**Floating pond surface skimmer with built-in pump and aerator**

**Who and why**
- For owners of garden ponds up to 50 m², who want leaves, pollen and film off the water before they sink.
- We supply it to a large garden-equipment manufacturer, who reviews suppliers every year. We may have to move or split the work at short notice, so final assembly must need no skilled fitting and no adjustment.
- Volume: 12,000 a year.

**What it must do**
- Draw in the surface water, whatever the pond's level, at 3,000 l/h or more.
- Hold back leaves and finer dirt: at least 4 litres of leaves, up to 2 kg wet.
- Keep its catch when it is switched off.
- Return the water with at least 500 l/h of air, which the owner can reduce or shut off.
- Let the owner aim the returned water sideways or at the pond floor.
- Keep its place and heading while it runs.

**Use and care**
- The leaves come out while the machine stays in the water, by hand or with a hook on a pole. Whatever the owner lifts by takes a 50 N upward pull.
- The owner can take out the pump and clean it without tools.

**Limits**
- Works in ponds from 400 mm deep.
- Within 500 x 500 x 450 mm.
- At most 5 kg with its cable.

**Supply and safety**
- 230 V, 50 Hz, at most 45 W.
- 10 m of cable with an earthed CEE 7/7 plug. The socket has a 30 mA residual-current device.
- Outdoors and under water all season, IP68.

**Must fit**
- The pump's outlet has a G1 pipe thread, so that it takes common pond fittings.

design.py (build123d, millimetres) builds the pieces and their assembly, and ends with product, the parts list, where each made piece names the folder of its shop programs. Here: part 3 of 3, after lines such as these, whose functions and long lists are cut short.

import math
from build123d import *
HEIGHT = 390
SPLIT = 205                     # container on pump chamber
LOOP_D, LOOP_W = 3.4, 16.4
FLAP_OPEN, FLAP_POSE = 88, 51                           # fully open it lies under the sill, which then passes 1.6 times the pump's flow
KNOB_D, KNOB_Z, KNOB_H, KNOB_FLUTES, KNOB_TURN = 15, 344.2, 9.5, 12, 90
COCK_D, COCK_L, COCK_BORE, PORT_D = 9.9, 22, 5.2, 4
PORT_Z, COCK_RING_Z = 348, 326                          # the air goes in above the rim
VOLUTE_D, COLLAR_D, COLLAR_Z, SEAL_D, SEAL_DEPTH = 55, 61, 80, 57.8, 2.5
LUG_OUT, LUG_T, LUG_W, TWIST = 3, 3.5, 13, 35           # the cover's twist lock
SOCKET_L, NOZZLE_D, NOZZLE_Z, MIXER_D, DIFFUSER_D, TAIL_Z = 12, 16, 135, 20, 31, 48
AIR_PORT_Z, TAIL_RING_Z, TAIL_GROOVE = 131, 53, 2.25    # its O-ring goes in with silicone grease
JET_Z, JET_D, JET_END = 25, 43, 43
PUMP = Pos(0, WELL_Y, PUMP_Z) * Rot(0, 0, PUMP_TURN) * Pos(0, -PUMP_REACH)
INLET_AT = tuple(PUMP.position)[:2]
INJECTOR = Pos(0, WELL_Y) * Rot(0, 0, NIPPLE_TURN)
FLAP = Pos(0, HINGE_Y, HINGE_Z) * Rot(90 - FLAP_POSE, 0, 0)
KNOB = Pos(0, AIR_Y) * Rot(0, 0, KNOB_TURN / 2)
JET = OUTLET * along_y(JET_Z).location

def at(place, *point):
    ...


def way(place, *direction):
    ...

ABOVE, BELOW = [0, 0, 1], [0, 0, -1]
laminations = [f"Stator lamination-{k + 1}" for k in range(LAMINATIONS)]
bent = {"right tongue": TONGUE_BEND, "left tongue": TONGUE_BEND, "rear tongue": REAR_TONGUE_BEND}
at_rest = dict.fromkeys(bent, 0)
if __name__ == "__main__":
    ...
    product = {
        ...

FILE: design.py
        "order": [
            {"group": "stator", "steps": [
                {"put": laminations[:1]},
                *[{"put": [name], "from": ABOVE, "travel": 5} for name in laminations[1:]],
                {"put": ["Stack rivet-2"], "from": ABOVE, "travel": 40},
                *[{"put": [f"Coil former-{k}", f"Stator coil-{k}"], "from": way(PUMP, -1, 0, 0), "travel": 80} for k in (1, 2)],
                {"put": ["Earth tag-1"], "from": ABOVE, "travel": 10},
                {"put": ["Stack rivet-1", "Earth rivet-1"], "from": ABOVE, "travel": 40},
                {"put": ["Thermal cut-out-1"], "from": ABOVE, "travel": 15},
                # all leads are soldered here, on the bench, with lid and slack gland threaded on the cord
                {"put": ["Connection board-1"], "from": way(PUMP, -1, 0, 0), "travel": 20}]},
            {"group": "lid", "steps": [{"put": ["Motor lid-1"]}, {"put": ["Cord gland-1"], "from": BELOW, "travel": 12}, {"put": ["Gland locknut-1"], "from": ABOVE, "travel": 10}]},
            # the carrier isn't pushed on: it is moulded through the magnet
            {"group": "rotor", "steps": [{"put": ["Rotor magnet-1"]}, {"put": ["Rotor carrier-1"], "from": ABOVE, "travel": 40}]},
            {"group": "cover", "steps": [{"put": ["Pump cover-1"]}, {"put": ["Shaft bush-2"], "from": BELOW, "travel": 10}, {"put": ["Cover O-ring-1"], "from": BELOW, "travel": 10}]},
            {"group": "injector", "steps": [
                {"put": ["Union tail-1"]},
                {"put": ["Injector nut-1"], "from": way(PUMP, 0, 1, 0), "travel": 30},
                {"put": ["Outflow pipe-1"], "from": way(PUMP, 0, 1, 0), "travel": 15},
                {"put": ["Pipe gasket-1"], "from": way(PUMP, 0, -1, 0), "travel": 20},
                {"put": ["Venturi injector-1"], "from": BELOW, "travel": 15},
                {"put": ["Outlet O-ring-1"], "from": BELOW, "travel": 10}]},
            {"group": "pump", "steps": [
                {"put": ["Motor housing-1"]},
                {"put": ["@stator"], "from": BELOW, "travel": 55},
                {"put": ["@lid"], "from": BELOW, "travel": 15},
                {"put": ["Potting-1"], "in_place": "poured"},
                {"put": ["Shaft bush-1"], "from": ABOVE, "travel": 85},
                {"put": ["Rotor shaft-1"], "from": ABOVE, "travel": 85},
                {"put": ["Thrust washer-2"], "from": ABOVE, "travel": 80},
                {"put": ["@rotor"], "from": ABOVE, "travel": 80},
                {"put": ["Impeller-1"], "from": ABOVE, "travel": 45},
                {"put": ["Thrust washer-1"], "from": ABOVE, "travel": 15},
                {"put": ["@cover"], "from": ABOVE, "travel": 15, "turn": {"at": at(PUMP, 0, 0, COLLAR_Z), "axis": ABOVE, "angle": TWIST}},
                {"put": ["@injector"], "from": way(PUMP, 0, 1, 0), "travel": 20},
                {"put": ["Suction washer-1"], "from": ABOVE, "travel": 15}]},
            *[{"group": f"float {k}", "steps": [{"put": [f"Float shell-{k}"]}, {"put": [f"Float cap-{k}"], "from": ABOVE, "travel": 10}]} for k in (1, 2, 3)],
            {"group": "knob", "steps": [{"put": ["Air knob-1"]}, {"put": ["Knob O-ring-1"], "from": BELOW, "travel": 10}]},
            {"group": "outlet", "steps": [{"put": ["Outlet-1"]}, {"put": ["Sleeve O-ring-1"], "from": [0, 1, 0], "travel": 35}, {"put": ["Jet sleeve-1"], "from": [0, 1, 0], "travel": 40}]},
            {"group": "flap", "steps": [{"put": ["Flap-1"]}, *[{"put": [f"Flap insert-{k}"], "from": way(FLAP, 0, 0, -1), "travel": 15} for k in (1, 2)]]},
            {"group": "basket", "steps": [{"put": ["Basket-1"]}, {"put": ["Handle grip-1"], "from": ABOVE, "travel": 30}, {"put": ["@flap"], "from": ABOVE, "travel": 80}]},
            {"group": "tub", "steps": [{"put": ["Container-1"]}, {"put": ["Air pipe-1"], "from": ABOVE, "travel": 110}, {"put": ["@knob"], "from": ABOVE, "travel": 30}]},
            {"put": ["@pump"]},
            {"put": ["@tub"], "from": ABOVE, "travel": 70},
            # it is turned over for hose, floats and chamber; without the floats, both nipples of the hose lie in the open
            {"put": ["Air hose-1"], "in_place": "threaded"},
            *[{"put": [f"@float {k}"], "from": BELOW, "travel": 160} for k in (1, 2, 3)],
            {"put": ["Pump chamber-1"], "from": BELOW, "travel": 165},
            {"put": ["@outlet"], "from": BELOW, "travel": 30},
            {"put": ["Filter sponge-1"], "from": ABOVE, "travel": 180},
            {"put": ["@basket"], "from": ABOVE, "travel": 150},
            # cord and plug hang on the pump from its potting on, and go through the keyhole before the chamber goes on
            {"put": ["Ground stake-1", "Ground stake-2"], "from": [0, -1, 0], "travel": 300},
            {"put": ["Cord hank-1"], "from": [0, 1, 0], "travel": 100},
            {"put": ["Mains plug-1"], "from": ABOVE, "travel": 45},
        ],
        "show": [
            {"move": {"flap": -FLAP_POSE, "air knob": -KNOB_TURN}, "seconds": 0.7},
            {"move": {"rotor": 1080, "flap": FLAP_OPEN - FLAP_POSE, "air knob": 0}, "seconds": 1.3, "steady": True},
            {"move": {"rotor": 2160, "flap": 0, "outlet aim": 90, "sediment jet": 90, **bent}, "seconds": 1.3, "steady": True},
            {"move": {"flap": -FLAP_POSE, "basket lift": 150, "outlet aim": 0, "sediment jet": 0}, "seconds": 1.5},
            {"move": {"basket lift": 0}, "seconds": 1},
            {"move": {"rotor": 2880, "flap": 0, **at_rest}, "seconds": 0.7, "steady": True},
        ],
        "spec": {
            "size": [450, 400, HEIGHT], "grams": 4540, "volts": 230, "watts": 45, "ip": 68, "use": "outdoor, wet", "rpm": 3000,
            "mates": [["Motor housing-1", "G1"]],
            "flows": [
                # the water's 0.2 bar is the pump's head with its outlet stopped
                {"of": "water", "bar": 0.2, "in": [*INLET_AT, SPLIT], "out": at(JET, 0, 0, JET_END - 2), "open": {"sediment jet": 0}, "bore": 6},
                # the air's 0.03 bar is the venturi's suction
                {"of": "air", "bar": 0.03, "in": at(KNOB, COCK_D / 2 + 0.5, COCK_D / 4, PORT_Z), "out": at(INJECTOR, 0, MIXER_D / 2 + 2, AIR_PORT_Z), "open": {"air knob": 0}, "shut": {"air knob": -KNOB_TURN}, "bore": 2.5}],
            "loads": [{"on": "Handle grip-1", "newtons": 50, "way": ABOVE, "at": [0, 0, HEIGHT - LOOP_D]}],
        },
    }
